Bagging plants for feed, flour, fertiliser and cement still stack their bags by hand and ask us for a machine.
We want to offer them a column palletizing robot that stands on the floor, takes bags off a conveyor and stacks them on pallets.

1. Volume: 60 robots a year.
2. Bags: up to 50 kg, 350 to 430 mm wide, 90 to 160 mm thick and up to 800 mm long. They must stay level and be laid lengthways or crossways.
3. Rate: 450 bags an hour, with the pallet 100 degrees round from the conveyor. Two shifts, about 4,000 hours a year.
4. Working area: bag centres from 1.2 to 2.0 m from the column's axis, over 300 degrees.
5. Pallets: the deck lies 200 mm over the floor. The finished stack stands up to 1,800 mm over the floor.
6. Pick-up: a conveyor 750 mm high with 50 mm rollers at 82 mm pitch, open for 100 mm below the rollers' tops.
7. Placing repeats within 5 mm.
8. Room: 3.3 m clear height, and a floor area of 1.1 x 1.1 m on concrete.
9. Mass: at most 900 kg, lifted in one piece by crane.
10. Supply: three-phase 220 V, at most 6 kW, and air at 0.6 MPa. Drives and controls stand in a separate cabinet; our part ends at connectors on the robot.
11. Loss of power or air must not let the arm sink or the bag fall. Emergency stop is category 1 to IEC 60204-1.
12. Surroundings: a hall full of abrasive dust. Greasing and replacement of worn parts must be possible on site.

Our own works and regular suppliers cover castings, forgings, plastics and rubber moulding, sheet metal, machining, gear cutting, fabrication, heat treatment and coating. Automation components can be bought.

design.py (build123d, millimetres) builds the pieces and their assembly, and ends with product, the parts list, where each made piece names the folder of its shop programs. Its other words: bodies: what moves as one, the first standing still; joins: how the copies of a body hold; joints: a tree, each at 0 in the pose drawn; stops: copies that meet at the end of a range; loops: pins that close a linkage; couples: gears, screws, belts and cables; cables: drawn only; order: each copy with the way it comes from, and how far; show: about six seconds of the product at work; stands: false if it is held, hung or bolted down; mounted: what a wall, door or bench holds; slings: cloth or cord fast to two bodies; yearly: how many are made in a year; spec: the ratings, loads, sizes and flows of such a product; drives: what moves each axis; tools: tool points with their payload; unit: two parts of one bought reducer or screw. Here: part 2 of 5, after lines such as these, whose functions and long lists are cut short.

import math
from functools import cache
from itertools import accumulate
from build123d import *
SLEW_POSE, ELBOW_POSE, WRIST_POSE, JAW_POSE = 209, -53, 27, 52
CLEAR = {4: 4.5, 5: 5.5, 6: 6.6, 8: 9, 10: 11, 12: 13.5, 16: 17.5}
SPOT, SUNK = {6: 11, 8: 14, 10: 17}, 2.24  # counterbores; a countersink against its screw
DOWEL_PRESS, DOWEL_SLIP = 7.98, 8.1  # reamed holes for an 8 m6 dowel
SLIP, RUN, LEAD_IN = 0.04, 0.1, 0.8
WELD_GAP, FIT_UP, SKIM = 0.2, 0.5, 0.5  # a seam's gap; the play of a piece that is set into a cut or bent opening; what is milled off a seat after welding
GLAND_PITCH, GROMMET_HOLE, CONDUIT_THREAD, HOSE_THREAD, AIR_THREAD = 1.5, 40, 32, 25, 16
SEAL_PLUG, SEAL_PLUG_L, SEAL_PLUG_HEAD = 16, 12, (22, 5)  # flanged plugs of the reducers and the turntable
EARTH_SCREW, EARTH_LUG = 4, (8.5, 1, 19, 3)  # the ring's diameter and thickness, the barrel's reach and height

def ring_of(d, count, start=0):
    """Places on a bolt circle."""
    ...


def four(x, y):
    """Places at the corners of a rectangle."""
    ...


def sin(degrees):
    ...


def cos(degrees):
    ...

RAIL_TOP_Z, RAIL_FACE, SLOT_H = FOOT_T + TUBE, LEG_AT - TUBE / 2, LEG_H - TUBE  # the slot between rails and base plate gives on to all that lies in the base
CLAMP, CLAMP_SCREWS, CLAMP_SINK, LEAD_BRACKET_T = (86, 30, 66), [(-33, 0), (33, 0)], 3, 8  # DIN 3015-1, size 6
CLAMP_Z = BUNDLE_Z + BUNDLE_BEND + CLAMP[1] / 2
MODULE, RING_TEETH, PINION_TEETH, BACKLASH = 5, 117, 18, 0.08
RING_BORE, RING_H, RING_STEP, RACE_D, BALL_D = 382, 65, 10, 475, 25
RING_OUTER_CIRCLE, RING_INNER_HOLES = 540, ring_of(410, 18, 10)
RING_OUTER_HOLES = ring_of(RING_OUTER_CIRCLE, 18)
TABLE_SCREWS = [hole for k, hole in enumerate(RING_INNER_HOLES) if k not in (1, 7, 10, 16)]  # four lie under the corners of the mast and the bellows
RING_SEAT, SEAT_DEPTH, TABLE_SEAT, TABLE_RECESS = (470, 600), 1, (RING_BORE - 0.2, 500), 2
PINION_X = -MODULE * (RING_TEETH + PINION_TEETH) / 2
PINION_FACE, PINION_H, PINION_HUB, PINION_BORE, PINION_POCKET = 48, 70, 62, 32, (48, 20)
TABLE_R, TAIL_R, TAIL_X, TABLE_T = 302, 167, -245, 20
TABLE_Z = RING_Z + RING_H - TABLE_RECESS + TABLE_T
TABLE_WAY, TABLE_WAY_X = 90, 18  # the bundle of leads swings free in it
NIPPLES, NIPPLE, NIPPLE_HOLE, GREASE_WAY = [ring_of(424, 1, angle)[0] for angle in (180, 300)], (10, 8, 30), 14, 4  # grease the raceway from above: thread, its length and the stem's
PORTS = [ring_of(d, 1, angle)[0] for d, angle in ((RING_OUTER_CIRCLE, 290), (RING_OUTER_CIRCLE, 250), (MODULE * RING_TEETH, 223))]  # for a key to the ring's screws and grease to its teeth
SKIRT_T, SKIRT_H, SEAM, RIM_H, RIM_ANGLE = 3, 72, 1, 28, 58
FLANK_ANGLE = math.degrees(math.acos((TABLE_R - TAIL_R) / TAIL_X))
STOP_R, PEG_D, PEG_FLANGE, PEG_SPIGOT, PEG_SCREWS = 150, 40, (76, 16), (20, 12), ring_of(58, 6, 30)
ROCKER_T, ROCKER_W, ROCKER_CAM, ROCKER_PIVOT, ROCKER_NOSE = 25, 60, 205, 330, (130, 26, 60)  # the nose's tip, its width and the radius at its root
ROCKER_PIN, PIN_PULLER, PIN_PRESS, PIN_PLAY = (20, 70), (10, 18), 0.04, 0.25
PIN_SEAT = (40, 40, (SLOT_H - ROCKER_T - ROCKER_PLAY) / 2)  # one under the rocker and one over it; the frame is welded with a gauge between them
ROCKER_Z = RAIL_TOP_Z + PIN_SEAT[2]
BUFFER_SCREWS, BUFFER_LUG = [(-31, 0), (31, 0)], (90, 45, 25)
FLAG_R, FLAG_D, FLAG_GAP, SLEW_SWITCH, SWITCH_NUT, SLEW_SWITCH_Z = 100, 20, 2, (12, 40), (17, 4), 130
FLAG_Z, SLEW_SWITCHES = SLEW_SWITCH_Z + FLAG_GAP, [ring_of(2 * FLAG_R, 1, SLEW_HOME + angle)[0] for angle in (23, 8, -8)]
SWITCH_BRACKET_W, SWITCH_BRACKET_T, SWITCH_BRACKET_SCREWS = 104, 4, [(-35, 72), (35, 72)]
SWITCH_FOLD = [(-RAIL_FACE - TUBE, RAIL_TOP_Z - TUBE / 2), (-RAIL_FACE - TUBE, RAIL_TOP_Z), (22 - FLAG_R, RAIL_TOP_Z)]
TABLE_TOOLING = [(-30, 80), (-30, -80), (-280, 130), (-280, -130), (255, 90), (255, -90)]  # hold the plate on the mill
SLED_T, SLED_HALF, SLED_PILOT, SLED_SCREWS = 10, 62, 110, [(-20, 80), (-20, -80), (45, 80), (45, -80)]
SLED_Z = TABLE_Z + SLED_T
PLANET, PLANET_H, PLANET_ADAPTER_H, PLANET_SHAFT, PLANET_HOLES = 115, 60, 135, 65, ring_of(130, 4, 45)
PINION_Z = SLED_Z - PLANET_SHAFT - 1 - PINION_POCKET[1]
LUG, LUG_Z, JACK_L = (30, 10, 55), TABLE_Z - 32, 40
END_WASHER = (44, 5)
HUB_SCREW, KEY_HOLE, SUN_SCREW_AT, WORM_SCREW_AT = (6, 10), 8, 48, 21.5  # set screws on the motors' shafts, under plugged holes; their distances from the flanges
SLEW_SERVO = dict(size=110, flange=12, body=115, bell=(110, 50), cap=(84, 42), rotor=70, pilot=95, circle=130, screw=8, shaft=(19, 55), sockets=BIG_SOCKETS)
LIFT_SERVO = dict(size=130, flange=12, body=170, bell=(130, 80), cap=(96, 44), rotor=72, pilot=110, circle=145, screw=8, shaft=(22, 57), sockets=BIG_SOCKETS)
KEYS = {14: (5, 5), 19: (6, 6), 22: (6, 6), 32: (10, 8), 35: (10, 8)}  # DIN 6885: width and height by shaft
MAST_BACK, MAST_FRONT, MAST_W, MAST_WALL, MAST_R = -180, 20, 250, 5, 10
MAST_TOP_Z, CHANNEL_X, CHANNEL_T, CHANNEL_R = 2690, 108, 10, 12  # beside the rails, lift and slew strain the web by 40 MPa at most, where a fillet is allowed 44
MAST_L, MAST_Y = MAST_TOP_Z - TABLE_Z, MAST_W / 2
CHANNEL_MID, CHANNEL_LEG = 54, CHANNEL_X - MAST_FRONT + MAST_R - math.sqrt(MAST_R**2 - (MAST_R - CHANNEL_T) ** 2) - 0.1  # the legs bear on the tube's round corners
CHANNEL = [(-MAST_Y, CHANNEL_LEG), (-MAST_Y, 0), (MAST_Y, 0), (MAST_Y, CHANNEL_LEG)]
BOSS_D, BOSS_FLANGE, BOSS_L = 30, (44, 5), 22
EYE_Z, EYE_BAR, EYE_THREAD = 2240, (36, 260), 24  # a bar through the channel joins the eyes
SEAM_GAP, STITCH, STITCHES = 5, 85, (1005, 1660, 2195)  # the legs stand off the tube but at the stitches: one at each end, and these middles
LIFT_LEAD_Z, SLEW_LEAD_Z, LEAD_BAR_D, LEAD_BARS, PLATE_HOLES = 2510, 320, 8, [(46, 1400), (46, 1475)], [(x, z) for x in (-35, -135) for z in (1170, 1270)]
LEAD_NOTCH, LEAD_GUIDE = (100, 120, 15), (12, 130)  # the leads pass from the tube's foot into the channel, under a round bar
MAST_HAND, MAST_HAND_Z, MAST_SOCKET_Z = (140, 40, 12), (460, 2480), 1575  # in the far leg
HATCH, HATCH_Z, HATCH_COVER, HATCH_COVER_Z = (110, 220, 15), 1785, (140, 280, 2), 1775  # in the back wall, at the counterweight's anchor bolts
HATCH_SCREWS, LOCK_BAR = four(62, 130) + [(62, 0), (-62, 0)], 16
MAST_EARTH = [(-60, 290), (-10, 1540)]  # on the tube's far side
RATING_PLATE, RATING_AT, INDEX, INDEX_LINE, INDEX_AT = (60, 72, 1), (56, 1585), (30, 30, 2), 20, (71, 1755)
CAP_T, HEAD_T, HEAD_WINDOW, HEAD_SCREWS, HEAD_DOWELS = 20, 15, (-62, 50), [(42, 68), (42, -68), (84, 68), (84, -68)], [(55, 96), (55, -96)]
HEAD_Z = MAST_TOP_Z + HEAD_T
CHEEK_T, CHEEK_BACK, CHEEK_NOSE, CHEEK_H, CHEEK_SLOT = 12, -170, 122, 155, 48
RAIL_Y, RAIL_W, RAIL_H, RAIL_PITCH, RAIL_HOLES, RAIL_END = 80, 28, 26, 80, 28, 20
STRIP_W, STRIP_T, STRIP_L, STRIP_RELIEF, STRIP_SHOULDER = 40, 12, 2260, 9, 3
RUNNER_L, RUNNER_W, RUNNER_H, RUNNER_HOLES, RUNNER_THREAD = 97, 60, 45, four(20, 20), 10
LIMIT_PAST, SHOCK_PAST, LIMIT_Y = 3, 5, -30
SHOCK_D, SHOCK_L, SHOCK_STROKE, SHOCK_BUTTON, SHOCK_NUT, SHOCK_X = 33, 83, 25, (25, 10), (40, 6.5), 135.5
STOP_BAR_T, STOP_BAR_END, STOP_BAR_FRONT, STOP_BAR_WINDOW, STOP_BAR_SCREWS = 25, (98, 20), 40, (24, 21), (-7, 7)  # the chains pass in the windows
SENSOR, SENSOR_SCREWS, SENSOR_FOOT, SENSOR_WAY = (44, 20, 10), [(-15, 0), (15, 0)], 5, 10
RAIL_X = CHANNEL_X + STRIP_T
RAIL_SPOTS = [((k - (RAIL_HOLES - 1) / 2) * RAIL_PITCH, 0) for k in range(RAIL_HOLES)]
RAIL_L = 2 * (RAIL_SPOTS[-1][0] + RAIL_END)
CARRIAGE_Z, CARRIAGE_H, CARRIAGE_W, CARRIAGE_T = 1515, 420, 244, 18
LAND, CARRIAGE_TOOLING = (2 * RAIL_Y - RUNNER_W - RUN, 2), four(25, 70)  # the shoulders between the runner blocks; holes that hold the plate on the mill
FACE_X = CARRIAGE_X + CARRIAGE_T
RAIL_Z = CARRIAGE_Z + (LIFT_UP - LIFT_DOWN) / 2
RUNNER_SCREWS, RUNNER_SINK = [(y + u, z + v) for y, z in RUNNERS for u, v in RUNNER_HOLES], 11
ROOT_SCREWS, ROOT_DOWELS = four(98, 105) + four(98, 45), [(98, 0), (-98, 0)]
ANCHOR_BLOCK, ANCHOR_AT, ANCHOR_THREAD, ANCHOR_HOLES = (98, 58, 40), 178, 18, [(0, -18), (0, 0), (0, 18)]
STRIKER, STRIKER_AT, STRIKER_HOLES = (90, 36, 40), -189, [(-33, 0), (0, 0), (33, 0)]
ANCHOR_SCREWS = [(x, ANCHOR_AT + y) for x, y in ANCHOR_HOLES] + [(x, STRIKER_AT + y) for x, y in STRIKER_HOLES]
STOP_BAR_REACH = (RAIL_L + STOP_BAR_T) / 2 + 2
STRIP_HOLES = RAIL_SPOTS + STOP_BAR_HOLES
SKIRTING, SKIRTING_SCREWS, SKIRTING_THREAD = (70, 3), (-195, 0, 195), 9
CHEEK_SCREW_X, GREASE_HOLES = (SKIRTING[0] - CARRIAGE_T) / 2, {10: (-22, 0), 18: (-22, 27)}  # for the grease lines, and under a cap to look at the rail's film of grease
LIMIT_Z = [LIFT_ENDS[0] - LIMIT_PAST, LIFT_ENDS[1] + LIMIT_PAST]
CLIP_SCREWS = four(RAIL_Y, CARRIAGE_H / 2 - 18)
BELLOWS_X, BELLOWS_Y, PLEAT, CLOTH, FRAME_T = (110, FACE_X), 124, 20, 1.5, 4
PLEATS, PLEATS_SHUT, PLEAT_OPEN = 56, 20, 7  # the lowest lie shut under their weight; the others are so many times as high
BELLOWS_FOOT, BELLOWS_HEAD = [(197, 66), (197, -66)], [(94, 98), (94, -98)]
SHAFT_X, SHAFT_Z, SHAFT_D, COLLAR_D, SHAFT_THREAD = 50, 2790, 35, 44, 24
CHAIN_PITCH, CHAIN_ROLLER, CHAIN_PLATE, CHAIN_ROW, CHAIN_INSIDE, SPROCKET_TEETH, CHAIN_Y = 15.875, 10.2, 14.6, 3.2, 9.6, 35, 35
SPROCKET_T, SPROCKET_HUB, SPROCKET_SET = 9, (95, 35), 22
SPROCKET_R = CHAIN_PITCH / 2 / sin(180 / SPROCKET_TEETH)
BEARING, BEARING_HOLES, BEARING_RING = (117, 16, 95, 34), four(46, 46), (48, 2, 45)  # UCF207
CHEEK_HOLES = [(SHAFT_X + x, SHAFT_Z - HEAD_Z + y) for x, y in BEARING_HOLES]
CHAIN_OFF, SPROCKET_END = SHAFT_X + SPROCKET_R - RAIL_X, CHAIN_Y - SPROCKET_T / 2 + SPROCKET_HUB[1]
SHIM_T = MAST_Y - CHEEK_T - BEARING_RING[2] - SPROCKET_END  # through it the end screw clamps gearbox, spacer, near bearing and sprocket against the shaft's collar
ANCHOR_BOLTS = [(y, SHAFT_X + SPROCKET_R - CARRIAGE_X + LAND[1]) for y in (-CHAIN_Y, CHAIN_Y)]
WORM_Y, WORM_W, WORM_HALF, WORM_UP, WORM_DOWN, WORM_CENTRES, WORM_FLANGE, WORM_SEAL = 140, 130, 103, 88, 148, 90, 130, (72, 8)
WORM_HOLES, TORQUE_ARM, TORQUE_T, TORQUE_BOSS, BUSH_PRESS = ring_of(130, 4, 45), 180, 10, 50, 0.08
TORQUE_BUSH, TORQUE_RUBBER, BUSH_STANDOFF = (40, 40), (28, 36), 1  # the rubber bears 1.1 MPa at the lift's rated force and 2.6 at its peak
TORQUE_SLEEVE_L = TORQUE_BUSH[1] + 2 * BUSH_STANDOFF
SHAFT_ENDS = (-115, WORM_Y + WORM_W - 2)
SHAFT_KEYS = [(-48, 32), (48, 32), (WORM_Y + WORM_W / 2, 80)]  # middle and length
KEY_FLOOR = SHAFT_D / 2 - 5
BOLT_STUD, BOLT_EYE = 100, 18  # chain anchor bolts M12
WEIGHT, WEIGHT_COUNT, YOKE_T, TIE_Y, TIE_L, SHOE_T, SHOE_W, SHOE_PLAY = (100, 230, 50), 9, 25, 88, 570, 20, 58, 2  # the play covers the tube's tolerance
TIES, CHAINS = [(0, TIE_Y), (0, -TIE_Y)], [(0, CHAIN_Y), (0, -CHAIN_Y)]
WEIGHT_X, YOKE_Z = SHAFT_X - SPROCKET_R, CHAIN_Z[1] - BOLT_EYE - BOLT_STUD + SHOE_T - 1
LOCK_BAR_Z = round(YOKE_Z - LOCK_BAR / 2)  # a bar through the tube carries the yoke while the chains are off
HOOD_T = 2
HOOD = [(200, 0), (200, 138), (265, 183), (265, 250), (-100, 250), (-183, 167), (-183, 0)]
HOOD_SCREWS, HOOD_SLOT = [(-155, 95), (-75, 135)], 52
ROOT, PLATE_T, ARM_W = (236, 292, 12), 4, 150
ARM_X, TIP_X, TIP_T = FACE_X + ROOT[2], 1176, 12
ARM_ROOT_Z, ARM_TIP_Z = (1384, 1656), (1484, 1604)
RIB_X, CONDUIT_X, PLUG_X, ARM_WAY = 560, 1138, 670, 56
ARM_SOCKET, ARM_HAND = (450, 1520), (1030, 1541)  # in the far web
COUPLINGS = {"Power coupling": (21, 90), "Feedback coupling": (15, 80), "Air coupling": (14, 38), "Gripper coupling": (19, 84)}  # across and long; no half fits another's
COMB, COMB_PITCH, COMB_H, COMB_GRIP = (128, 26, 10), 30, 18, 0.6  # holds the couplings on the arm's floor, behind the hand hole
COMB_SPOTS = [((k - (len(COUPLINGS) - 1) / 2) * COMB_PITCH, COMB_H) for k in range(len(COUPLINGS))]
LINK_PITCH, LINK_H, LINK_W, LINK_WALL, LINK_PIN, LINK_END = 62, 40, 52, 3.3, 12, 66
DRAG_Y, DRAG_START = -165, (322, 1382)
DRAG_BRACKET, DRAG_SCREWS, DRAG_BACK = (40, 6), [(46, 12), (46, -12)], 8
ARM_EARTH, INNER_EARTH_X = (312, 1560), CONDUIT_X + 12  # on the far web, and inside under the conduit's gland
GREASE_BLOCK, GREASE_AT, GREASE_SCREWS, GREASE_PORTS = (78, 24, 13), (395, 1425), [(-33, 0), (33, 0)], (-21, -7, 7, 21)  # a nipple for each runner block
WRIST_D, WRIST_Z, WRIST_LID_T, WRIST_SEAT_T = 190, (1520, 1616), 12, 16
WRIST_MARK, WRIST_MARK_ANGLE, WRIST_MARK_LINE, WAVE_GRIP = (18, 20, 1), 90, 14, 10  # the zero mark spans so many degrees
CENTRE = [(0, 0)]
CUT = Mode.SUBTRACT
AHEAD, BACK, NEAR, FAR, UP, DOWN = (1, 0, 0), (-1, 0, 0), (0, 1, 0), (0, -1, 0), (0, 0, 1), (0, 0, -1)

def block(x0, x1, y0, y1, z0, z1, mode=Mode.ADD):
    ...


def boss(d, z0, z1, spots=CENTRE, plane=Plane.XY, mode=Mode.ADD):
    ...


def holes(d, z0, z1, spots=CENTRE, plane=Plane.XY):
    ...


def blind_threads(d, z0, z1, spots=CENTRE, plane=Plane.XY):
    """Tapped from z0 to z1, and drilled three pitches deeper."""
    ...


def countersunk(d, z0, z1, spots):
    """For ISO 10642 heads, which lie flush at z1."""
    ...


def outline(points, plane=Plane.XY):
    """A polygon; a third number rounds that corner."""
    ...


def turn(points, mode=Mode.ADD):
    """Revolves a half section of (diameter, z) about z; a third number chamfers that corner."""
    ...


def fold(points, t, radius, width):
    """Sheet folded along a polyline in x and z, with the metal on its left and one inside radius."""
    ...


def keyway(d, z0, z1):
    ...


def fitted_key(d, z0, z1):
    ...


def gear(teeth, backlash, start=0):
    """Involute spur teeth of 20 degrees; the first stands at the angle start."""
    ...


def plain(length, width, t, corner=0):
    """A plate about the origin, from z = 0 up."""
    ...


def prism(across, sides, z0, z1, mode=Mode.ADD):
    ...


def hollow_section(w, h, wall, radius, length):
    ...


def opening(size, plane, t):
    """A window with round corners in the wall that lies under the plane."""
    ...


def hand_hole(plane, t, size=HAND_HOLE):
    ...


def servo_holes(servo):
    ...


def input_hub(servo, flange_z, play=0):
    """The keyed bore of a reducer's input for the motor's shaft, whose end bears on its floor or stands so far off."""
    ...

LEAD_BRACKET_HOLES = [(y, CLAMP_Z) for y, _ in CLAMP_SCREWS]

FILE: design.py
def make_lead_bracket():
    """x and y are the base's y and z. It reaches from the rear rail to the axis, under the paths of peg and flag."""
    half, low, high, top = CLAMP[0] / 2 + 2, CLAMP_Z - CLAMP[1] / 2, CLAMP_Z + CLAMP[1] / 2, RAIL_TOP_Z - 10
    with BuildPart() as part:
        extrude(outline([(RAIL_FACE, top - 55), (RAIL_FACE, top), (FLAG_R + 10, top, 20), (half, high, 5), (-half, high, 5), (-half, low, 5),
                         (0, low - 15, 20), (FLAG_R - 20, top - 35, 20)]), LEAD_BRACKET_T)
        holes(6, 0, LEAD_BRACKET_T, LEAD_BRACKET_HOLES)
    return part.part


def make_switch_bracket():
    """Lies on its rail, and is drawn out through the slot with the three switches on it."""
    t, outside = SWITCH_BRACKET_T, SWITCH_FOLD[0][0]
    with BuildPart() as part:
        fold(SWITCH_FOLD, t, t, SWITCH_BRACKET_W)
        holes(SLEW_SWITCH[0] + FIT_UP, RAIL_TOP_Z, RAIL_TOP_Z + t, SLEW_SWITCHES)
        holes(CLEAR[6], outside - t, outside, SWITCH_BRACKET_SCREWS, Plane.YZ)
    return part.part


def make_air_inlet():
    with BuildPart() as part:
        boss(AIR_THREAD, -15, 0)
        prism(19, 6, 0, 6)
        boss(16, 6, 22)
        holes(8, -15, 22)
    return part.part


def make_stop_rocker():
    """x and y are the base's. The peg meets its nose, and the round end behind that pushes a buffer."""
    tip, width, root = ROCKER_NOSE
    with BuildPart() as part:
        with BuildSketch() as sketch:
            with Locations(((ROCKER_CAM + ROCKER_PIVOT) / 2, 0)):
                SlotCenterToCenter(ROCKER_PIVOT - ROCKER_CAM, ROCKER_W)
            with Locations((tip, 0)):
                Rectangle(ROCKER_CAM - tip, width, align=(Align.MIN, Align.CENTER))
            fillet(sketch.vertices().group_by(Axis.X)[1], root)
            fillet(sketch.vertices().group_by(Axis.X)[0], 5)
        extrude(amount=ROCKER_T)
        holes(ROCKER_PIN[0] + PIN_PLAY, 0, ROCKER_T, [(ROCKER_PIVOT, 0)])
    return part.part


@cache
def make_pin_seat():
    with BuildPart() as part:
        plain(*PIN_SEAT)
        holes(ROCKER_PIN[0] + PIN_PLAY, 0, PIN_SEAT[2])
    return part.part


@cache
def make_buffer_lug():
    """Hangs under the base plate. The buffer's flange bears at z = 0, about the origin."""
    width, height, t = BUFFER_LUG
    with BuildPart() as part:
        block(-width / 2, width / 2, SLOT_H / 2 - height, SLOT_H / 2, -t, 0)
        holes(CLEAR[10], -t, 0, BUFFER_SCREWS)
    return part.part


# ---------------------------------------------------------------- Slew
def raceway():
    with Locations((0, 0, RING_H / 2)):
        Torus(RACE_D / 2, BALL_D / 2 + RUN, mode=CUT)


def make_ring_gear():
    with BuildPart() as part:
        boss(RING_SEAT[1], 0, RING_H - RING_STEP)
        holes(RACE_D + 2, 0, RING_H)
        raceway()
        holes(CLEAR[12], 0, RING_H, RING_OUTER_HOLES)
        holes(20, RING_H - RING_STEP - 13, RING_H, RING_OUTER_HOLES)
        extrude(gear(RING_TEETH, BACKLASH, SLEW_POSE + 180), RING_H, UP, mode=Mode.INTERSECT)
    return part.part


def make_ring_inner():
    with BuildPart() as part:
        turn([(RING_BORE, RING_STEP, 1), (RACE_D - 2, RING_STEP), (RACE_D - 2, RING_H, 1), (RING_BORE, RING_H, 1)])
        raceway()
        holes(12, RING_H - 26, RING_H, RING_INNER_HOLES)
        holes(NIPPLE[0], RING_H - NIPPLE[1] - 2, RING_H, NIPPLES)
        holes(GREASE_WAY, RING_H / 2 - GREASE_WAY, RING_H, NIPPLES)
        for x, y in NIPPLES:
            holes(GREASE_WAY, 0, RING_H / 2, CENTRE, Plane((x, y, RING_H / 2), z_dir=(x, y, 0)))
    return part.part


def make_ring_balls():
    with BuildPart() as part:
        turn([(RACE_D - 1, RING_H / 2 - 15), (RACE_D + 1, RING_H / 2 - 15), (RACE_D + 1, RING_H / 2 + 15), (RACE_D - 1, RING_H / 2 + 15)])
        with Locations((0, 0, RING_H / 2)):
            with PolarLocations(RACE_D / 2, 36, 5):
                Sphere(BALL_D / 2, rotation=(0, 90, 0))
    return part.part


def make_ring_seal():
    """Stretched over the inner ring; its lip presses on the geared one."""
    top = RING_H - RING_STEP
    with BuildPart() as part:
        turn([(RACE_D - 3, top + 2), (RACE_D + 4, top + 2), (RACE_D + 14, top - 0.5), (RACE_D + 20, top - 0.5), (RACE_D + 20, top + 1.5), (RACE_D + 6, top + 5), (RACE_D - 3, top + 5)])
    return part.part


def table_outline(grow):
    """Round in front, and drawn out behind over the pinion."""
    front, tail = TABLE_R + grow, TAIL_R + grow
    with BuildSketch() as sketch:
        with BuildLine():
            big = CenterArc((0, 0), front, -FLANK_ANGLE, 2 * FLANK_ANGLE)
            small = CenterArc((TAIL_X, 0), tail, FLANK_ANGLE, 360 - 2 * FLANK_ANGLE)
            Line(big @ 1, small @ 0)
            Line(small @ 1, big @ 0)
        make_face()
    return sketch.sketch


PEG_HOLES = [(STOP_R + x, y) for x, y in PEG_SCREWS]


def make_turntable():
    with BuildPart() as part:
        extrude(table_outline(0), TABLE_T)
        turn([(TABLE_SEAT[0], 0), (TABLE_SEAT[1], 0), (TABLE_SEAT[1], TABLE_RECESS), (TABLE_SEAT[0], TABLE_RECESS)], CUT)  # leaves a pilot in the ring's bore
        holes(CLEAR[12], 0, TABLE_T, TABLE_SCREWS)
        holes(TABLE_WAY, 0, TABLE_T, [(TABLE_WAY_X, 0)])
        holes(SLED_PILOT + 4, 0, TABLE_T, [(PINION_X, 0)])
        holes(PEG_SPIGOT[0], 0, TABLE_T, [(STOP_R, 0)])
        holes(10, 0, TABLE_T, PEG_HOLES)
        holes(FLAG_D + 2 * WELD_GAP, 0, TABLE_T, [(-FLAG_R, 0)])
        holes(SEAL_PLUG, 0, TABLE_T, PORTS)
        holes(NIPPLE_HOLE, 0, TABLE_T, NIPPLES)
        holes(10, 0, TABLE_T, [(PINION_X + x, y) for x, y in SLED_SCREWS])
        holes(6, 0, TABLE_T, BELLOWS_FOOT)
        holes(CLEAR[6], 0, TABLE_T, TABLE_TOOLING)
    return part.part


def make_skirt():
    with BuildPart() as part:
        extrude(table_outline(WELD_GAP + SKIRT_T), SKIRT_H)
        extrude(table_outline(WELD_GAP), SKIRT_H, mode=CUT)
        flank = table_outline(0).edges().filter_by(GeomType.LINE).sort_by(Axis.Y)[0]
        with Locations(Plane(flank @ 0.5, x_dir=flank % 0.5)):
            Box(SEAM, 4 * SKIRT_T, 3 * SKIRT_H, mode=CUT)  # the welded seam, on the far side
    return part.part


def make_rim():
    with BuildPart() as part:
        with BuildSketch(Plane.XZ.rotated((0, 0, -RIM_ANGLE))):
            with Locations((TABLE_R + WELD_GAP, 0)):
                Rectangle(SKIRT_T, RIM_H, align=Align.MIN)
        revolve(axis=Axis.Z, revolution_arc=2 * RIM_ANGLE)
    return part.part


def make_slew_peg():
    """z = 0 bears under the turntable. The spigot takes the shear, and the screws the moment."""
    (flange, t), spigot, end = PEG_FLANGE, PEG_SPIGOT[0] - RUN, ROCKER_Z - TABLE_Z + TABLE_T
    with BuildPart() as part:
        turn([(0, end), (PEG_D, end, 1), (PEG_D, -t), (flange, -t, 0.5), (flange, 0, 0.5), (spigot, 0), (spigot, PEG_SPIGOT[1], 1), (0, PEG_SPIGOT[1])])
        holes(CLEAR[10], -t, 0, PEG_SCREWS)
    return part.part


def make_slew_flag():
    with BuildPart() as part:
        boss(FLAG_D, 0, TABLE_Z - TABLE_T / 2 - FLAG_Z)
    return part.part


def make_jack_lug():
    with BuildPart() as part:
        plain(*LUG)
        holes(8, -LUG[1], LUG[1], [(0, TABLE_Z + SLED_T / 2 - LUG_Z)], Plane.XZ)
    return part.part


def make_drive_sled():
    """Carries the slew gearbox, and slides in its slots to set the backlash."""
    with BuildPart() as part:
        extrude(outline([(-SLED_HALF, -66, 8), (-36, -100, 8), (68, -100, 8), (68, 100, 8), (-36, 100, 8), (-SLED_HALF, 66, 8)]), SLED_T)
        turn([(0, 0), (SLED_PILOT, 0), (SLED_PILOT, SLED_T - 0.5), (SLED_PILOT + 1, SLED_T), (0, SLED_T)], CUT)
        holes(8, 0, SLED_T, PLANET_HOLES)
        with BuildSketch():
            with Locations(SLED_SCREWS):
                SlotOverall(CLEAR[10] + 4, CLEAR[10])
        extrude(amount=SLED_T, mode=CUT)
    return part.part


def make_pinion():
    with BuildPart() as part:
        extrude(gear(PINION_TEETH, BACKLASH, 180 / PINION_TEETH), PINION_FACE, UP)
        turn([(0, PINION_FACE), (PINION_HUB, PINION_FACE), (PINION_HUB, PINION_H, 1), (0, PINION_H)])
        turn([(0, 0), (PINION_POCKET[0], 0), PINION_POCKET, (PINION_BORE, PINION_POCKET[1]), (PINION_BORE, PINION_H - 1), (PINION_BORE + 2, PINION_H), (0, PINION_H)], CUT)
        keyway(PINION_BORE, PINION_POCKET[1], PINION_H)
    return part.part


@cache
def make_end_washer():
    with BuildPart() as part:
        turn([(CLEAR[10], 0), (END_WASHER[0], 0), (*END_WASHER, 1), (CLEAR[10], END_WASHER[1])])
    return part.part


def make_planetary_case():
    with BuildPart() as part:
        plain(PLANET, PLANET, PLANET_H, 4)
        turn([(0, -12), (SLED_PILOT - SLIP, -12, 1), (SLED_PILOT - SLIP, 0), (0, 0)])
        for x, y in four(PLANET / 2, PLANET / 2):
            block(x - 19, x + 19, y - 19, y + 19, 12, PLANET_H, CUT)
        holes(CLEAR[8], 0, 12, PLANET_HOLES)
        holes(40 + RUN, -12, 10)
        holes(90, 10, PLANET_H)
    return part.part


def make_planetary_adapter():
    top = PLANET_H + PLANET_ADAPTER_H
    with BuildPart() as part:
        turn([(0, PLANET_H), (112, PLANET_H), (112, PLANET_H + 32), (92, PLANET_H + 42), (92, top - 38), (0, top - 38)])
        with Locations((0, 0, top - 38)):
            Box(PLANET, PLANET, 38, align=(Align.CENTER, Align.CENTER, Align.MIN))
        holes(16 + RUN, PLANET_H, top)
        holes(44, top - 70, top)
        holes(SLEW_SERVO["pilot"], top - 6, top)
        holes(8, top - 18, top, servo_holes(SLEW_SERVO))
        holes(KEY_HOLE, -PLANET, 0, [(0, top - SUN_SCREW_AT)], Plane.XZ)
    return part.part


def make_planetary_output():
    shoulder = PINION_Z + PINION_H - SLED_Z
    with BuildPart() as part:
        turn([(0, -PLANET_SHAFT), (PINION_BORE - SLIP, -PLANET_SHAFT, 1), (PINION_BORE - SLIP, shoulder), (40, shoulder), (40, 10 + RUN), (88, 10 + RUN), (88, PLANET_H - RUN), (0, PLANET_H - RUN)])
        fitted_key(PINION_BORE, 4 - PLANET_SHAFT, shoulder - 4)
        holes(10, -PLANET_SHAFT, 24 - PLANET_SHAFT)
        holes(18, PLANET_H - 25, PLANET_H)
    return part.part


def make_planetary_sun():
    top = PLANET_H + PLANET_ADAPTER_H
    with BuildPart() as part:
        boss(16, PLANET_H - 24, top - 60)
        boss(42, top - 70 + RUN, top - 10)
        input_hub(SLEW_SERVO, top, 2)
        holes(HUB_SCREW[0], -PLANET, 0, [(0, top - SUN_SCREW_AT)], Plane.XZ)
    return part.part


# ---------------------------------------------------------------- Mast
TUBE_MID = (MAST_BACK + MAST_FRONT) / 2
HATCH_PLANE, HATCH_COVER_PLANE = (Plane((MAST_BACK - TUBE_MID, 0, z - TABLE_Z), NEAR, BACK) for z in (HATCH_Z, HATCH_COVER_Z))
NOTCH_PLANE = Plane((MAST_FRONT - TUBE_MID, 0, 0), NEAR, AHEAD)


def on_tube(spots):
    """Places of (x, z) on the tube's sides, in its own frame."""
    return [(x - TUBE_MID, z - TABLE_Z) for x, z in spots]


def make_mast_tube():
    with BuildPart() as part:
        hollow_section(MAST_FRONT - MAST_BACK, MAST_W, MAST_WALL, MAST_R, MAST_L)
        opening(HATCH, HATCH_PLANE, MAST_WALL)
        opening((LEAD_NOTCH[0], 2 * LEAD_NOTCH[1], LEAD_NOTCH[2]), NOTCH_PLANE, MAST_WALL)
        holes(5, -MAST_WALL, 0, HATCH_SCREWS, HATCH_COVER_PLANE)
        holes(LOCK_BAR + 1, -MAST_W, MAST_W, [(0, LOCK_BAR_Z - TABLE_Z)], Plane.YZ)
        holes(EARTH_SCREW, 0, MAST_W, on_tube(MAST_EARTH), Plane.XZ)
        holes(4, -MAST_W, 0, on_tube(PLATE_HOLES), Plane.XZ)
    return part.part


def make_hatch_cover():
    with BuildPart() as part:
        plain(*HATCH_COVER, 6)
        holes(CLEAR[5], 0, HATCH_COVER[2], HATCH_SCREWS)
    return part.part


def on_leg(x, z):
    """A place of the mast on the channel's legs, in its own y and z."""
    return z - TABLE_Z - MAST_L / 2, CHANNEL_X - x


CHANNEL_HANDS = [Plane((MAST_Y, *on_leg(CHANNEL_MID, z)), NEAR, AHEAD) for z in (*MAST_HAND_Z, MAST_SOCKET_Z)]
LIMIT_HOLES = [(v - LIMIT_Y, on_leg(0, z + u)[0]) for z in LIMIT_Z for u, v in SENSOR_SCREWS]


def make_mast_channel():
    """The web lies at z = 0, with x across the mast to its far side and y up it."""
    gaps = [TABLE_Z + STITCH, *[z + end * STITCH / 2 for z in STITCHES for end in (-1, 1)], MAST_TOP_Z - STITCH]
    with BuildPart() as part:
        fold(CHANNEL, CHANNEL_T, CHANNEL_R, MAST_L)
        for low, high in zip(gaps[::2], gaps[1::2]):
            block(-MAST_Y, MAST_Y, on_leg(0, low)[0], on_leg(0, high)[0], CHANNEL_LEG - SEAM_GAP, CHANNEL_LEG, CUT)
        holes(EYE_BAR[0] + 2 * WELD_GAP, -MAST_W, MAST_W, [on_leg(CHANNEL_MID, EYE_Z)], Plane.YZ)
        holes(BOSS_D + FIT_UP, -MAST_W, 0, [on_leg(SHAFT_X, SHAFT_Z - TORQUE_ARM)], Plane.YZ)
        holes(LEAD_BAR_D + WELD_GAP, -MAST_W, MAST_W, [on_leg(*bar) for bar in LEAD_BARS], Plane.YZ)
        holes(GROMMET_HOLE, -MAST_W, 0, [on_leg(CHANNEL_MID, LIFT_LEAD_Z)], Plane.YZ)
        holes(GROMMET_HOLE, 0, MAST_W, [on_leg(CHANNEL_MID, SLEW_LEAD_Z)], Plane.YZ)
        for plane in CHANNEL_HANDS:
            hand_hole(plane, CHANNEL_T, MAST_HAND)
        with BuildSketch():  # the strips' drill and tap run out here
            with Locations([(y, on_leg(0, RAIL_Z + u)[0]) for y in (-RAIL_Y, RAIL_Y) for u, _ in RAIL_SPOTS]):
                Circle(STRIP_RELIEF / 2)
            with Locations([(y, on_leg(0, RAIL_Z + u)[0]) for y, u in four(RAIL_Y, STOP_BAR_REACH)]):
                SlotCenterToCenter(STOP_BAR_SCREWS[1] - STOP_BAR_SCREWS[0], STRIP_RELIEF)
        extrude(amount=CHANNEL_T, mode=CUT)
        holes(SENSOR_WAY, 0, CHANNEL_T, [(-LIMIT_Y, on_leg(0, z)[0]) for z in LIMIT_Z])
        holes(4, 0, CHANNEL_T, LIMIT_HOLES)
    return part.part


@cache
def make_lead_bar():
    """Crosses the channel, and is plug-welded in both legs; the leads are tied to it."""
    with BuildPart() as part:
        boss(LEAD_BAR_D, 2 - MAST_Y, MAST_Y - 2)
    return part.part


def make_lead_guide():
    with BuildPart() as part:
        boss(LEAD_GUIDE[0], -LEAD_GUIDE[1] / 2, LEAD_GUIDE[1] / 2)
    return part.part


EYE_BAR_THREADS = [(side * EYE_BAR[1] / 2, side * (EYE_BAR[1] / 2 - EYE_THREAD - 3)) for side in (-1, 1)]


def make_eye_bar():
    """Crosses the channel, and is welded in both legs; a lifting eye is screwed into each end."""
    d, end = EYE_BAR[0], EYE_BAR[1] / 2
    with BuildPart() as part:
        turn([(0, -end), (d, -end, 0.5), (d, end, 0.5), (0, end)])
        for z0, z1 in EYE_BAR_THREADS:
            blind_threads(16, z0, z1)
    return part.part


def make_mast_boss():
    with BuildPart() as part:
        turn([(16, -BOSS_L), (BOSS_D, -BOSS_L, 1), (BOSS_D, 0), (BOSS_FLANGE[0], 0), (*BOSS_FLANGE, 0.5), (16, BOSS_FLANGE[1])])
    return part.part


def make_channel_cap():
    x0, x1, y = MAST_FRONT + FIT_UP, CHANNEL_X - CHANNEL_T, MAST_Y - CHANNEL_T - FIT_UP
    with BuildPart() as part:
        extrude(outline([(x0, -y), (x1, -y, CHANNEL_R), (x1, y, CHANNEL_R), (x0, y)]), CAP_T)
        holes(10, 0, CAP_T, HEAD_SCREWS)
        holes(DOWEL_PRESS, 0, CAP_T, HEAD_DOWELS)
    return part.part

@cache
def make_rail_strip():
    """The rail is pushed against the shoulder at -y while its screws are tightened."""
    with BuildPart() as part:
        plain(STRIP_L, STRIP_W, STRIP_T)
        block(-STRIP_L / 2, STRIP_L / 2, -STRIP_W / 2, -RAIL_W / 2, STRIP_T, STRIP_T + STRIP_SHOULDER)
        holes(8, 0, STRIP_T, STRIP_HOLES)
    return part.part


@cache
def make_stop_bar():
    """Spans both rail strips, on which y = 0 lies, and carries a shock absorber in the middle."""
    (end, foot), belly, waist, step, over = STOP_BAR_END, 1 - STRIP_T, RAIL_Y - STRIP_W / 2 - 3, RAIL_Y + RAIL_W / 2 - FIT_UP, STRIP_SHOULDER + 1
    half = [(waist, belly, 3), (waist, 0, 2), (step, 0), (step, over), (end, over), (end, foot), (waist, foot, 3), (waist, STOP_BAR_FRONT, 6)]
    with BuildPart() as part:
        extrude(outline(half + [(-p[0], *p[1:]) for p in half[::-1]]), STOP_BAR_T)
        for _, y in CHAINS:
            opening((*STOP_BAR_WINDOW, 3), Plane((y, CHAIN_OFF, STOP_BAR_T)), STOP_BAR_T)
        holes(CLEAR[8], -foot, 0, [(x + u, STOP_BAR_T / 2) for x in (-RAIL_Y, RAIL_Y) for u in STOP_BAR_SCREWS], Plane.XZ)
        holes(SHOCK_D, 0, STOP_BAR_T, [(0, SHOCK_X - RAIL_X)])
    return part.part


def rail_profile(grow):
    w, waist = RAIL_W / 2 + grow, RAIL_W / 2 - 4 + grow
    half = [(w, 0), (w, 7), (waist, 11), (waist, 15 - grow), (w, 19 - grow), (w, RAIL_H - 2), (w - 2, RAIL_H + grow)]
    return outline(half + [(-y, z) for y, z in half[::-1]], Plane.YZ)


@cache
def make_rail():
    with BuildPart() as part:
        extrude(rail_profile(0), RAIL_L / 2, both=True)
        holes(CLEAR[8], 0, RAIL_H, RAIL_SPOTS)
        holes(14, RAIL_H - 12, RAIL_H, RAIL_SPOTS)
    return part.part


@cache
def make_runner_block():
    with BuildPart() as part:
        block(-30, 30, -RUNNER_W / 2, RUNNER_W / 2, 6, RUNNER_H)
        block(-RUNNER_L / 2, RUNNER_L / 2, 1 - RUNNER_W / 2, RUNNER_W / 2 - 1, 6, RUNNER_H - 2)  # ball returns and wipers
        extrude(rail_profile(RUN / 2), RUNNER_L, both=True, mode=CUT)
        holes(8, RUNNER_H - RUNNER_THREAD, RUNNER_H, RUNNER_HOLES)
    return part.part


def make_rating_plate():
    with BuildPart() as part:
        plain(*RATING_PLATE, 4)
    return part.part


@cache
def make_zero_mark():
    with BuildPart() as part:
        plain(*INDEX, 3)
        block(-INDEX_LINE / 2, INDEX_LINE / 2, -0.1, 0.1, INDEX[2] - 0.3, INDEX[2], CUT)
    return part.part


@cache
def make_wrist_mark():
    """Rolled to the wrist's shell, whose axis is z."""
    (angle, height, t), r = WRIST_MARK, WRIST_D / 2
    with BuildPart() as part:
        with BuildSketch(Plane.XZ.rotated((0, 0, -angle / 2))):
            with Locations((r + t / 2, 0)):
                Rectangle(t, height)
        revolve(axis=Axis.Z, revolution_arc=angle)
        block(r + t - 0.3, r + t, -0.1, 0.1, -WRIST_MARK_LINE / 2, WRIST_MARK_LINE / 2, CUT)
    return part.part


# ---------------------------------------------------------------- Head and lift drive
def make_head_plate():
    x, y = HEAD_WINDOW
    with BuildPart() as part:
        extrude(outline([(MAST_BACK, -MAST_Y, MAST_R), (CHANNEL_X, -MAST_Y, 4), (CHANNEL_X, -y), (x, -y, 10), (x, y, 10), (CHANNEL_X, y), (CHANNEL_X, MAST_Y, 4), (MAST_BACK, MAST_Y, MAST_R)]), HEAD_T)
        holes(CLEAR[10], 0, HEAD_T, HEAD_SCREWS)
        holes(DOWEL_SLIP, 0, HEAD_T, HEAD_DOWELS)
        holes(6, 0, HEAD_T, BELLOWS_HEAD)
    return part.part


def shaft_slot(width, upward, t):
    with BuildSketch() as slot:
        with Locations((SHAFT_X, SHAFT_Z - HEAD_Z + upward * 100)):
            SlotCenterToCenter(200, width, rotation=90)
    extrude(slot.sketch, t, mode=CUT)


def head_cheek(outside):
    """The shaft drops into its slot, bearings and all. outside: the z of the face that takes the screws' heads."""
    with BuildPart() as part:
        extrude(outline([(CHEEK_BACK, 0), (CHANNEL_X - 4, 0), (CHEEK_NOSE, 22), (CHEEK_NOSE, CHEEK_H, 8), (CHEEK_BACK, CHEEK_H, 8)]), CHEEK_T)
        shaft_slot(CHEEK_SLOT, 1, CHEEK_T)
        with Locations([Pos(x, y, outside) * Rot(0 if outside else 180, 0, 0) for x, y in CHEEK_HOLES]):
            CounterSinkHole(CLEAR[12] / 2, SUNK * 12 / 2, CHEEK_T, 90)
        holes(5, 0, CHEEK_T, HOOD_SCREWS)
    return part.part


def make_near_cheek():
    return head_cheek(0)


def make_far_cheek():
    return head_cheek(CHEEK_T)


def make_head_shaft():
    (far, near), d, collar = SHAFT_ENDS, SHAFT_D - SLIP, CHAIN_Y - SPROCKET_T / 2
    with BuildPart() as part:
        turn([(0, far), (d, far, 1), (d, -collar), (COLLAR_D, -collar, 0.5), (COLLAR_D, collar, 0.5), (d, collar), (d, near, 1), (0, near)])
        for middle, length in SHAFT_KEYS:
            with BuildSketch(Plane.YZ.offset(KEY_FLOOR)):
                with Locations((0, middle)):
                    SlotOverall(length, KEYS[SHAFT_D][0], rotation=90)
            extrude(amount=SHAFT_D, mode=CUT)
        blind_threads(10, near, near - SHAFT_THREAD)
    return part.part


@cache
def make_sprocket():
    with BuildPart() as part:
        with BuildSketch():
            Circle(SPROCKET_R + 3.7)
            with PolarLocations(SPROCKET_R, SPROCKET_TEETH):
                Circle(CHAIN_ROLLER / 2 + RUN, mode=CUT)
                Polygon((-2, -4.6), (6, -8), (6, 8), (-2, 4.6), align=None, mode=CUT)
        extrude(amount=SPROCKET_T)
        boss(SPROCKET_HUB[0], 0, SPROCKET_HUB[1])
        holes(SHAFT_D, 0, SPROCKET_HUB[1])
        keyway(SHAFT_D, 0, SPROCKET_HUB[1])
        holes(8, -SPROCKET_HUB[0], 0, [(0, SPROCKET_SET)], Plane.YZ)
    return part.part


@cache
def make_flange_bearing():
    size, flange, hub, height = BEARING
    with BuildPart() as part:
        plain(size, size, flange, 12)
        turn([(0, flange), (hub, flange), (hub, height, 4), (0, height)])
        holes(BEARING_RING[0] + 4, 0, height)
        holes(62 + RUN, 9 - RUN / 2, 29 + RUN / 2)
        holes(14, 0, flange, BEARING_HOLES)
    return part.part


@cache
def make_flange_bearing_ring():
    d, z0, z1 = BEARING_RING
    with BuildPart() as part:
        boss(d, z0, z1)
        boss(62, 9, 29)
        holes(SHAFT_D, z0, z1)
        holes(6, -d, 0, [(0, z1 - 5)], Plane.YZ)
    return part.part


def make_shaft_spacer():
    length = WORM_Y - (MAST_Y - CHEEK_T - BEARING_RING[1])
    with BuildPart() as part:
        turn([(SHAFT_D + 0.2, 0, 0.5), (COLLAR_D, 0, 0.5), (COLLAR_D, length, 0.5), (SHAFT_D + 0.2, length, 0.5)])
    return part.part


def make_shim_ring():
    with BuildPart() as part:
        boss(45, 0, SHIM_T)
        holes(SHAFT_D + RUN, 0, SHIM_T)
    return part.part


def make_worm_case():
    """z runs out along the hollow shaft, and x back to the motor."""
    worm, frame = [(-WORM_CENTRES, WORM_W / 2)], 9
    with BuildPart() as part:
        block(-WORM_HALF, WORM_HALF, -WORM_DOWN, WORM_UP, 0, WORM_W)
        fillet(part.edges().filter_by(Axis.Z), 6)
        block(frame - WORM_HALF, WORM_HALF - frame, frame - WORM_DOWN, WORM_UP - frame, WORM_W - 16, WORM_W, CUT)
        block(-WORM_HALF, WORM_HALF, -WORM_CENTRES + 42, WORM_UP, 30, WORM_W - 30, CUT)
        block(-WORM_HALF + 14, WORM_HALF - 14, -WORM_CENTRES, WORM_UP - 10, 30, WORM_W - 30)
        boss(154, WORM_W - 16, WORM_W - 2)
        holes(110, WORM_W - 5, WORM_W)
        holes(10, WORM_W - 16, WORM_W, ring_of(130, 8))
        for y in (-98, -112, -126):
            block(-WORM_HALF + frame, WORM_HALF - frame, y - 2, y + 2, WORM_W - 16, WORM_W - 5)  # cooling ribs
        holes(13, WORM_W - 26, WORM_W, [(x, y) for x in (-80, 80) for y in (66, -76)])
        boss(96, WORM_HALF, WORM_FLANGE - 14, worm, Plane.YZ)
        block(WORM_FLANGE - 16, WORM_FLANGE, -WORM_CENTRES - 65, -WORM_CENTRES + 65, 0, WORM_W)
        holes(LIFT_SERVO["pilot"], WORM_FLANGE - 7, WORM_FLANGE, worm, Plane.YZ)
        holes(8, WORM_FLANGE - 16, WORM_FLANGE, [(worm[0][0] + x, worm[0][1] + y) for x, y in servo_holes(LIFT_SERVO)], Plane.YZ)
        holes(62, -WORM_HALF, 4 - WORM_HALF, worm, Plane.YZ)
        holes(46 + RUN, 12 - WORM_HALF, WORM_FLANGE, worm, Plane.YZ)
        holes(50 + RUN, 0, WORM_W)
        holes(136, 45 - RUN, WORM_W - 45 + RUN)
        holes(10, 0, 20, WORM_HOLES)
        holes(KEY_HOLE, WORM_W / 2, WORM_W, [(WORM_FLANGE - WORM_SCREW_AT, -WORM_CENTRES)])
        holes(WORM_SEAL[0], WORM_W - 5 - WORM_SEAL[1], WORM_W)
        feet = [(y, z) for y in (60, -120) for z in (15, WORM_W - 15)]
        holes(11, -WORM_HALF, frame - WORM_HALF, feet, Plane.YZ)
        holes(11, WORM_DOWN - frame, WORM_DOWN, [(x, z) for x in (-70, 70) for z in (15, WORM_W - 15)], Plane.XZ)
    return part.part


def make_worm_cap():
    with BuildPart() as part:
        boss(62, 0, 4)
    return part.part


def make_worm_seal():
    with BuildPart() as part:
        boss(WORM_SEAL[0], 0, WORM_SEAL[1])
        holes(50 + RUN, 0, WORM_SEAL[1])
    return part.part


def make_worm_wheel():
    with BuildPart() as part:
        boss(50, 0, WORM_W)
        boss(2 * WORM_CENTRES - 46 - RUN, 45, WORM_W - 45)
        holes(SHAFT_D, 0, WORM_W)
        keyway(SHAFT_D, 0, WORM_W)
    return part.part


def make_worm():
    with BuildPart() as part:
        boss(46, 12 + RUN - WORM_HALF - WORM_FLANGE, -10)
        input_hub(LIFT_SERVO, 0, 2)
        holes(HUB_SCREW[0], -WORM_W, 0, [(0, -WORM_SCREW_AT)], Plane.XZ)
    return part.part


def make_torque_arm():
    with BuildPart() as part:
        with BuildSketch():
            Circle(84)
            with Locations((0, TORQUE_ARM / 2)):
                SlotCenterToCenter(TORQUE_ARM, 70, rotation=90)
        extrude(amount=TORQUE_T)
        holes(70, 0, TORQUE_T)
        holes(TORQUE_BOSS + 2 * WELD_GAP, 0, TORQUE_T, [(0, TORQUE_ARM)])
        countersunk(10, 0, TORQUE_T, WORM_HOLES)
    return part.part


def make_torque_boss():
    bore, length = TORQUE_BUSH
    with BuildPart() as part:
        turn([(bore, 0, 0.5), (TORQUE_BOSS, 0, 0.5), (TORQUE_BOSS, length, 0.5), (bore, length, LEAD_IN)])
    return part.part


def make_torque_shell():
    d, length = TORQUE_BUSH
    with BuildPart() as part:
        turn([(TORQUE_RUBBER[1], 0), (d + BUSH_PRESS, 0, 0.5), (d + BUSH_PRESS, length, 0.5), (TORQUE_RUBBER[1], length)])
    return part.part


def make_torque_bush():
    """The rubber, bonded between shell and sleeve, which lets the gearbox follow its shaft."""
    with BuildPart() as part:
        boss(TORQUE_RUBBER[1], 0, TORQUE_BUSH[1])
        holes(TORQUE_RUBBER[0], 0, TORQUE_BUSH[1])
    return part.part


def make_torque_sleeve():
    with BuildPart() as part:
        boss(TORQUE_RUBBER[0], 0, TORQUE_SLEEVE_L)
        holes(16.5, 0, TORQUE_SLEEVE_L)
    return part.part


@cache
def make_chain_bolt():
    """The chain's pin lies at the origin, and the stud hangs down from it."""
    with BuildPart() as part:
        turn([(0, -BOLT_EYE - BOLT_STUD), (12, -BOLT_EYE - BOLT_STUD, 1), (12, -BOLT_EYE), (0, -BOLT_EYE)])
        with BuildSketch(Plane.XZ):
            Circle(6)
            Rectangle(12, BOLT_EYE, align=(Align.CENTER, Align.MAX))
            Circle(2.6, mode=CUT)
        extrude(amount=SPROCKET_T / 2, both=True)
    return part.part


@cache
def chain_end(links):
    """The links next to an anchor bolt, along x from its pin."""
    inside, ends = CHAIN_INSIDE / 2, [(-CHAIN_PITCH / 2, 0), (CHAIN_PITCH / 2, 0)]
    with BuildPart() as outer:
        with BuildSketch(*[Plane.XY.offset(side * (inside + 2.4)) for side in (-1, 1)]):
            SlotCenterToCenter(CHAIN_PITCH, CHAIN_PLATE - 1)
        extrude(amount=0.8, both=True)
        boss(5.1, -inside - 2, inside + 2, ends)
    with BuildPart() as inner:
        with BuildSketch(*[Plane.XY.offset(side * (inside + 0.75)) for side in (-1, 1)]):
            SlotCenterToCenter(CHAIN_PITCH, CHAIN_PLATE)
        extrude(amount=0.75, both=True)
        boss(CHAIN_ROLLER, -inside, inside, ends)
    with BuildPart() as part:
        add([Pos((k + 0.5) * CHAIN_PITCH, 0) * (inner if k % 2 else outer).part for k in range(links)])
    return part.part


@cache
def make_weight():
    with BuildPart() as part:
        plain(*WEIGHT)
        holes(CLEAR[16], 0, WEIGHT[2], TIES)
    return part.part


def make_weight_yoke():
    with BuildPart() as part:
        plain(*WEIGHT[:2], YOKE_T)
        holes(CLEAR[16], 0, YOKE_T, TIES)
        holes(CLEAR[12], 0, YOKE_T, CHAINS)
    return part.part


@cache
def make_guide_shoe():
    """Slides on three walls of the mast's tube; the tie rod passes at the origin."""
    x0, x1 = MAST_BACK + MAST_WALL + SHOE_PLAY - WEIGHT_X, MAST_FRONT - MAST_WALL - SHOE_PLAY - WEIGHT_X
    y = MAST_Y - MAST_WALL - SHOE_PLAY - TIE_Y
    with BuildPart() as part:
        extrude(outline([(x0, y - SHOE_W, 8), (x1, y - SHOE_W, 8), (x1, y, 8), (x0, y, 8)]), SHOE_T)
        holes(CLEAR[16], 0, SHOE_T)
    return part.part


@cache
def make_tie_rod():
    with BuildPart() as part:
        turn([(0, -TIE_L), (16, -TIE_L, 0.6), (16, 0), (0, 0)])
    return part.part


def make_hood():
    with BuildPart() as part:
        fold(HOOD, HOOD_T, HOOD_T, MAST_W)
    return part.part


def hood_side(slotted):
    with BuildPart() as part:
        extrude(outline([HOOD[0], (*HOOD[1], HOOD_T), *[(*p, 2 * HOOD_T) for p in HOOD[2:-1]], HOOD[-1]]), HOOD_T)
        holes(CLEAR[5], 0, HOOD_T, HOOD_SCREWS)
        if slotted:
            shaft_slot(HOOD_SLOT, -1, HOOD_T)
    return part.part


def make_near_hood_side():
    return hood_side(True)


def make_far_hood_side():
    return hood_side(False)


# ---------------------------------------------------------------- Carriage
def make_carriage_plate():
    with BuildPart() as part:
        plain(CARRIAGE_W, CARRIAGE_H, CARRIAGE_T)
        block(-LAND[0] / 2, LAND[0] / 2, -CARRIAGE_H / 2, CARRIAGE_H / 2, -LAND[1], 0)
        holes(CLEAR[8], -LAND[1], CARRIAGE_T, RUNNER_SCREWS + ANCHOR_SCREWS)
        holes(CLEAR[6], -LAND[1], CARRIAGE_T, CARRIAGE_TOOLING)
        holes(SPOT[8], CARRIAGE_T - RUNNER_SINK, CARRIAGE_T, RUNNER_SCREWS)
        holes(10, 0, CARRIAGE_T, ROOT_SCREWS)
        holes(DOWEL_PRESS, 0, CARRIAGE_T, ROOT_DOWELS)
        holes(6, 0, CARRIAGE_T, CLIP_SCREWS)
        for side in (-1, 1):
            blind_threads(4, side * CARRIAGE_W / 2, side * (CARRIAGE_W / 2 - SKIRTING_THREAD), [(y, CARRIAGE_T / 2) for y in SKIRTING_SCREWS], Plane.YZ)
    return part.part


@cache
def make_carriage_cheek():
    with BuildPart() as part:
        plain(SKIRTING[0], CARRIAGE_H, SKIRTING[1], 2)
        holes(CLEAR[4], 0, SKIRTING[1], [(CHEEK_SCREW_X, y) for y in SKIRTING_SCREWS])
        for d, where in GREASE_HOLES.items():
            holes(d, 0, SKIRTING[1], [where])
    return part.part


def carriage_block(size, screws):
    """z = 0 bears on the carriage's back; the block's own back trips a limit switch, and its end meets a shock absorber."""
    width, height, depth = size
    block(-width / 2, width / 2, -height / 2, height / 2, -depth, 0)
    blind_threads(8, 0, -ANCHOR_THREAD, screws)


def make_chain_anchor():
    with BuildPart() as part:
        carriage_block(ANCHOR_BLOCK, ANCHOR_HOLES)
        holes(CLEAR[12], -ANCHOR_BLOCK[1], ANCHOR_BLOCK[1], ANCHOR_BOLTS, Plane.XZ)
    return part.part


def make_lift_striker():
    with BuildPart() as part:
        carriage_block(STRIKER, STRIKER_HOLES)
    return part.part


def bellows_frame(z, inside):
    (back, front), y = BELLOWS_X, BELLOWS_Y
    return outline([(back, -y + inside[0]), (front - inside[0], -y + inside[0]), (front - inside[0], y - inside[0]), (back, y - inside[0]),
                    (back, y - inside[1]), (front - inside[1], y - inside[1]), (front - inside[1], inside[1] - y), (back, inside[1] - y)], Plane.XY.offset(z))


def bellows(length, way):
    """Pleats between two frames. The frame at z = 0 is clipped to the carriage; the other lies at way * length."""
    rises = [min(max(k // 2 - PLEATS_SHUT, 1), PLEAT_OPEN) for k in range(2 * PLEATS)][::way]
    with BuildPart() as part:
        for z in (0, length - FRAME_T):
            extrude(bellows_frame(way * z, (0, PLEAT + 3)), way * FRAME_T)
        for y in (-RAIL_Y, RAIL_Y):
            block(FACE_X - 2, FACE_X + 3, y - 10, y + 10, *sorted((0, way * FRAME_T)))
            block(FACE_X, FACE_X + 3, y - 10, y + 10, *sorted((0, -way * 30)))
            holes(CLEAR[6], FACE_X, FACE_X + 3, [(y, -way * (CARRIAGE_H / 2 - CLIP_SCREWS[0][1]))], Plane.YZ)
        end = sorted((way * (length - FRAME_T), way * length))
        if way > 0:
            block(FACE_X - 2, HOOD[0][0] - HOOD_T - 1, -BELLOWS_Y, BELLOWS_Y, *end)  # closes the hood under the sprockets
        for x, y in BELLOWS_HEAD if way > 0 else BELLOWS_FOOT:
            block(min(x - 9, BELLOWS_X[1] - 2), max(x + 9, BELLOWS_X[0] + 14), y - 12, y + 12, *end)
            holes(CLEAR[6], *end, [(x, y)])
        heights = [way * (FRAME_T + (length - 2 * FRAME_T) * rise / sum(rises)) for rise in accumulate(rises, initial=0)]
        loft([bellows_frame(z, (PLEAT * (1 - k % 2), PLEAT * (1 - k % 2) + CLOTH)).face() for k, z in enumerate(heights)], ruled=True)
    return part.part


def make_lower_bellows():
    return bellows(CARRIAGE_Z - CARRIAGE_H / 2 - TABLE_Z, -1)


def make_upper_bellows():
    return bellows(HEAD_Z + FRAME_T - CARRIAGE_Z - CARRIAGE_H / 2, 1)


def link_half(pinned):
    """Half a drag-chain link about its pivot: inner cheeks with pins that trail to -x, or outer cheeks with eyes that lead to +x."""
    outside = LINK_W / 2 - pinned * (LINK_WALL + 0.3)
    x, way = (LINK_PITCH, -1) if pinned else (0, 1)
    for side in (-1, 1):
        y0, y1 = sorted((side * (outside - LINK_WALL), side * outside))
        block(*sorted((x, x + way * LINK_PITCH / 2)), y0, y1, -LINK_H / 2, LINK_H / 2)
        boss(LINK_H, -y0, -y1, [(x, 0)], Plane.XZ)
        if pinned:
            boss(LINK_PIN, side * outside, side * (LINK_W / 2 + 0.5), [(x, 0)], Plane.XZ)
        else:
            holes(LINK_PIN + 0.3, -y0, -y1, [(x, 0)], Plane.XZ)


def link_tunnel(x0, x1, back=0):
    inside = LINK_W / 2 - 2 * LINK_WALL - 0.3
    block(x0, x1, -LINK_W / 2, LINK_W / 2, -LINK_H / 2 - back, LINK_H / 2)
    block(x0, x1, -inside, inside, 4 - LINK_H / 2, LINK_H / 2 - 4, CUT)


@cache
def make_drag_link():
    with BuildPart() as part:
        link_half(False)
        link_half(True)
        link_tunnel(LINK_H / 2 + 1, LINK_PITCH - LINK_H / 2 - 1)
    return part.part


def make_drag_start():
    with BuildPart() as part:
        link_half(True)
        link_tunnel(LINK_PITCH - LINK_END, LINK_PITCH - LINK_H / 2 - 6, DRAG_BACK)
        holes(5, -LINK_H / 2 - DRAG_BACK, 4 - LINK_H / 2, [(LINK_PITCH - x, y) for x, y in DRAG_SCREWS])
    return part.part


def make_drag_end():
    with BuildPart() as part:
        link_half(False)
        link_tunnel(LINK_H / 2 + 6, LINK_END, DRAG_BACK)
        holes(5, -LINK_H / 2 - DRAG_BACK, 4 - LINK_H / 2, DRAG_SCREWS)
    return part.part


def drag_bracket(reach):
    """Stands out from the wall that it is welded to; the chain's middle lies at reach."""
    with BuildPart() as part:
        block(0, reach + LINK_W / 2, -DRAG_BRACKET[0] / 2, DRAG_BRACKET[0] / 2, 0, DRAG_BRACKET[1])
        holes(CLEAR[5], 0, DRAG_BRACKET[1], [(reach + y, 0) for _, y in DRAG_SCREWS])
    return part.part


def make_mast_bracket():
    return drag_bracket(-DRAG_Y - MAST_Y)


def make_arm_bracket():
    return drag_bracket(-DRAG_Y - ARM_W / 2)


# ---------------------------------------------------------------- Main arm
def arm_edge(side, x):
    """Height of the arm's underside (0) or top (1) at x."""
    return ARM_ROOT_Z[side] + (ARM_TIP_Z[side] - ARM_ROOT_Z[side]) * (x - ARM_X) / (TIP_X - ARM_X)


def arm_slope(side):
    return math.degrees(math.atan2(ARM_TIP_Z[side] - ARM_ROOT_Z[side], TIP_X - ARM_X))


def make_root_flange():
    with BuildPart() as part:
        plain(*ROOT, 6)
        holes(CLEAR[10], 0, ROOT[2], ROOT_SCREWS)
        holes(DOWEL_SLIP, 0, ROOT[2], ROOT_DOWELS)
        with BuildSketch():
            RectangleRounded(90, 200, 30)
        extrude(amount=ROOT[2], mode=CUT)
    return part.part


def on_web(x, z):
    return x - ARM_X, z - CARRIAGE_Z


WEB_HANDS = [Plane((*on_web(*middle), PLATE_T)) for middle in (ARM_HAND, ARM_SOCKET)]
WEB_THREADS = [on_web(*ARM_EARTH)] + [on_web(GREASE_AT[0] + x, GREASE_AT[1] + z) for x, z in GREASE_SCREWS]


def arm_web():
    extrude(outline([on_web(x, arm_edge(side, x)) for x, side in ((ARM_X, 0), (TIP_X, 0), (TIP_X, 1), (ARM_X, 1))]), PLATE_T)


def make_near_web():
    with BuildPart() as part:
        arm_web()
    return part.part


def make_far_web():
    with BuildPart() as part:
        arm_web()
        holes(4, 0, PLATE_T, WEB_THREADS)
        for plane in WEB_HANDS:
            hand_hole(plane, PLATE_T)
    return part.part


def on_chord(side, x):
    """A place at x on the arm's underside (0) or top (1), along its slope from the root."""
    return (x - ARM_X) / cos(arm_slope(side)), 0


def arm_chord(side, gland_x):
    """z = 0 is the outside."""
    block(PLATE_T * abs(sin(arm_slope(side)) / cos(arm_slope(side))), on_chord(side, TIP_X)[0], PLATE_T - ARM_W / 2, ARM_W / 2 - PLATE_T, 0, PLATE_T)
    holes(CONDUIT_THREAD, 0, PLATE_T, [on_chord(side, gland_x)])


def make_arm_top():
    with BuildPart() as part:
        arm_chord(1, CONDUIT_X)
    return part.part


def make_arm_bottom():
    with BuildPart() as part:
        arm_chord(0, PLUG_X)
        holes(EARTH_SCREW, 0, PLATE_T, [on_chord(0, INNER_EARTH_X)])
    return part.part


def make_coupling_comb():
    """Stands on y = 0. Each coupling is pushed down into its own notch."""
    length, height, t = COMB
    with BuildPart() as part:
        block(-length / 2, length / 2, 0, height, 0, t)
        for (d, _), (x, y) in zip(COUPLINGS.values(), COMB_SPOTS):
            holes(d - COMB_GRIP, 0, t, [(x, y)])
            block(x - d / 2 + 2, x + d / 2 - 2, y, height, 0, t, CUT)
    return part.part


def make_arm_rib():
    """Keeps the box square under torsion"""
    with BuildPart() as part:
        plain(ARM_W - 2 * PLATE_T, arm_edge(1, RIB_X + PLATE_T) - arm_edge(0, RIB_X + PLATE_T) - 2 * PLATE_T - WELD_GAP, PLATE_T, 6)
        holes(ARM_WAY + 20, 0, PLATE_T)
    return part.part
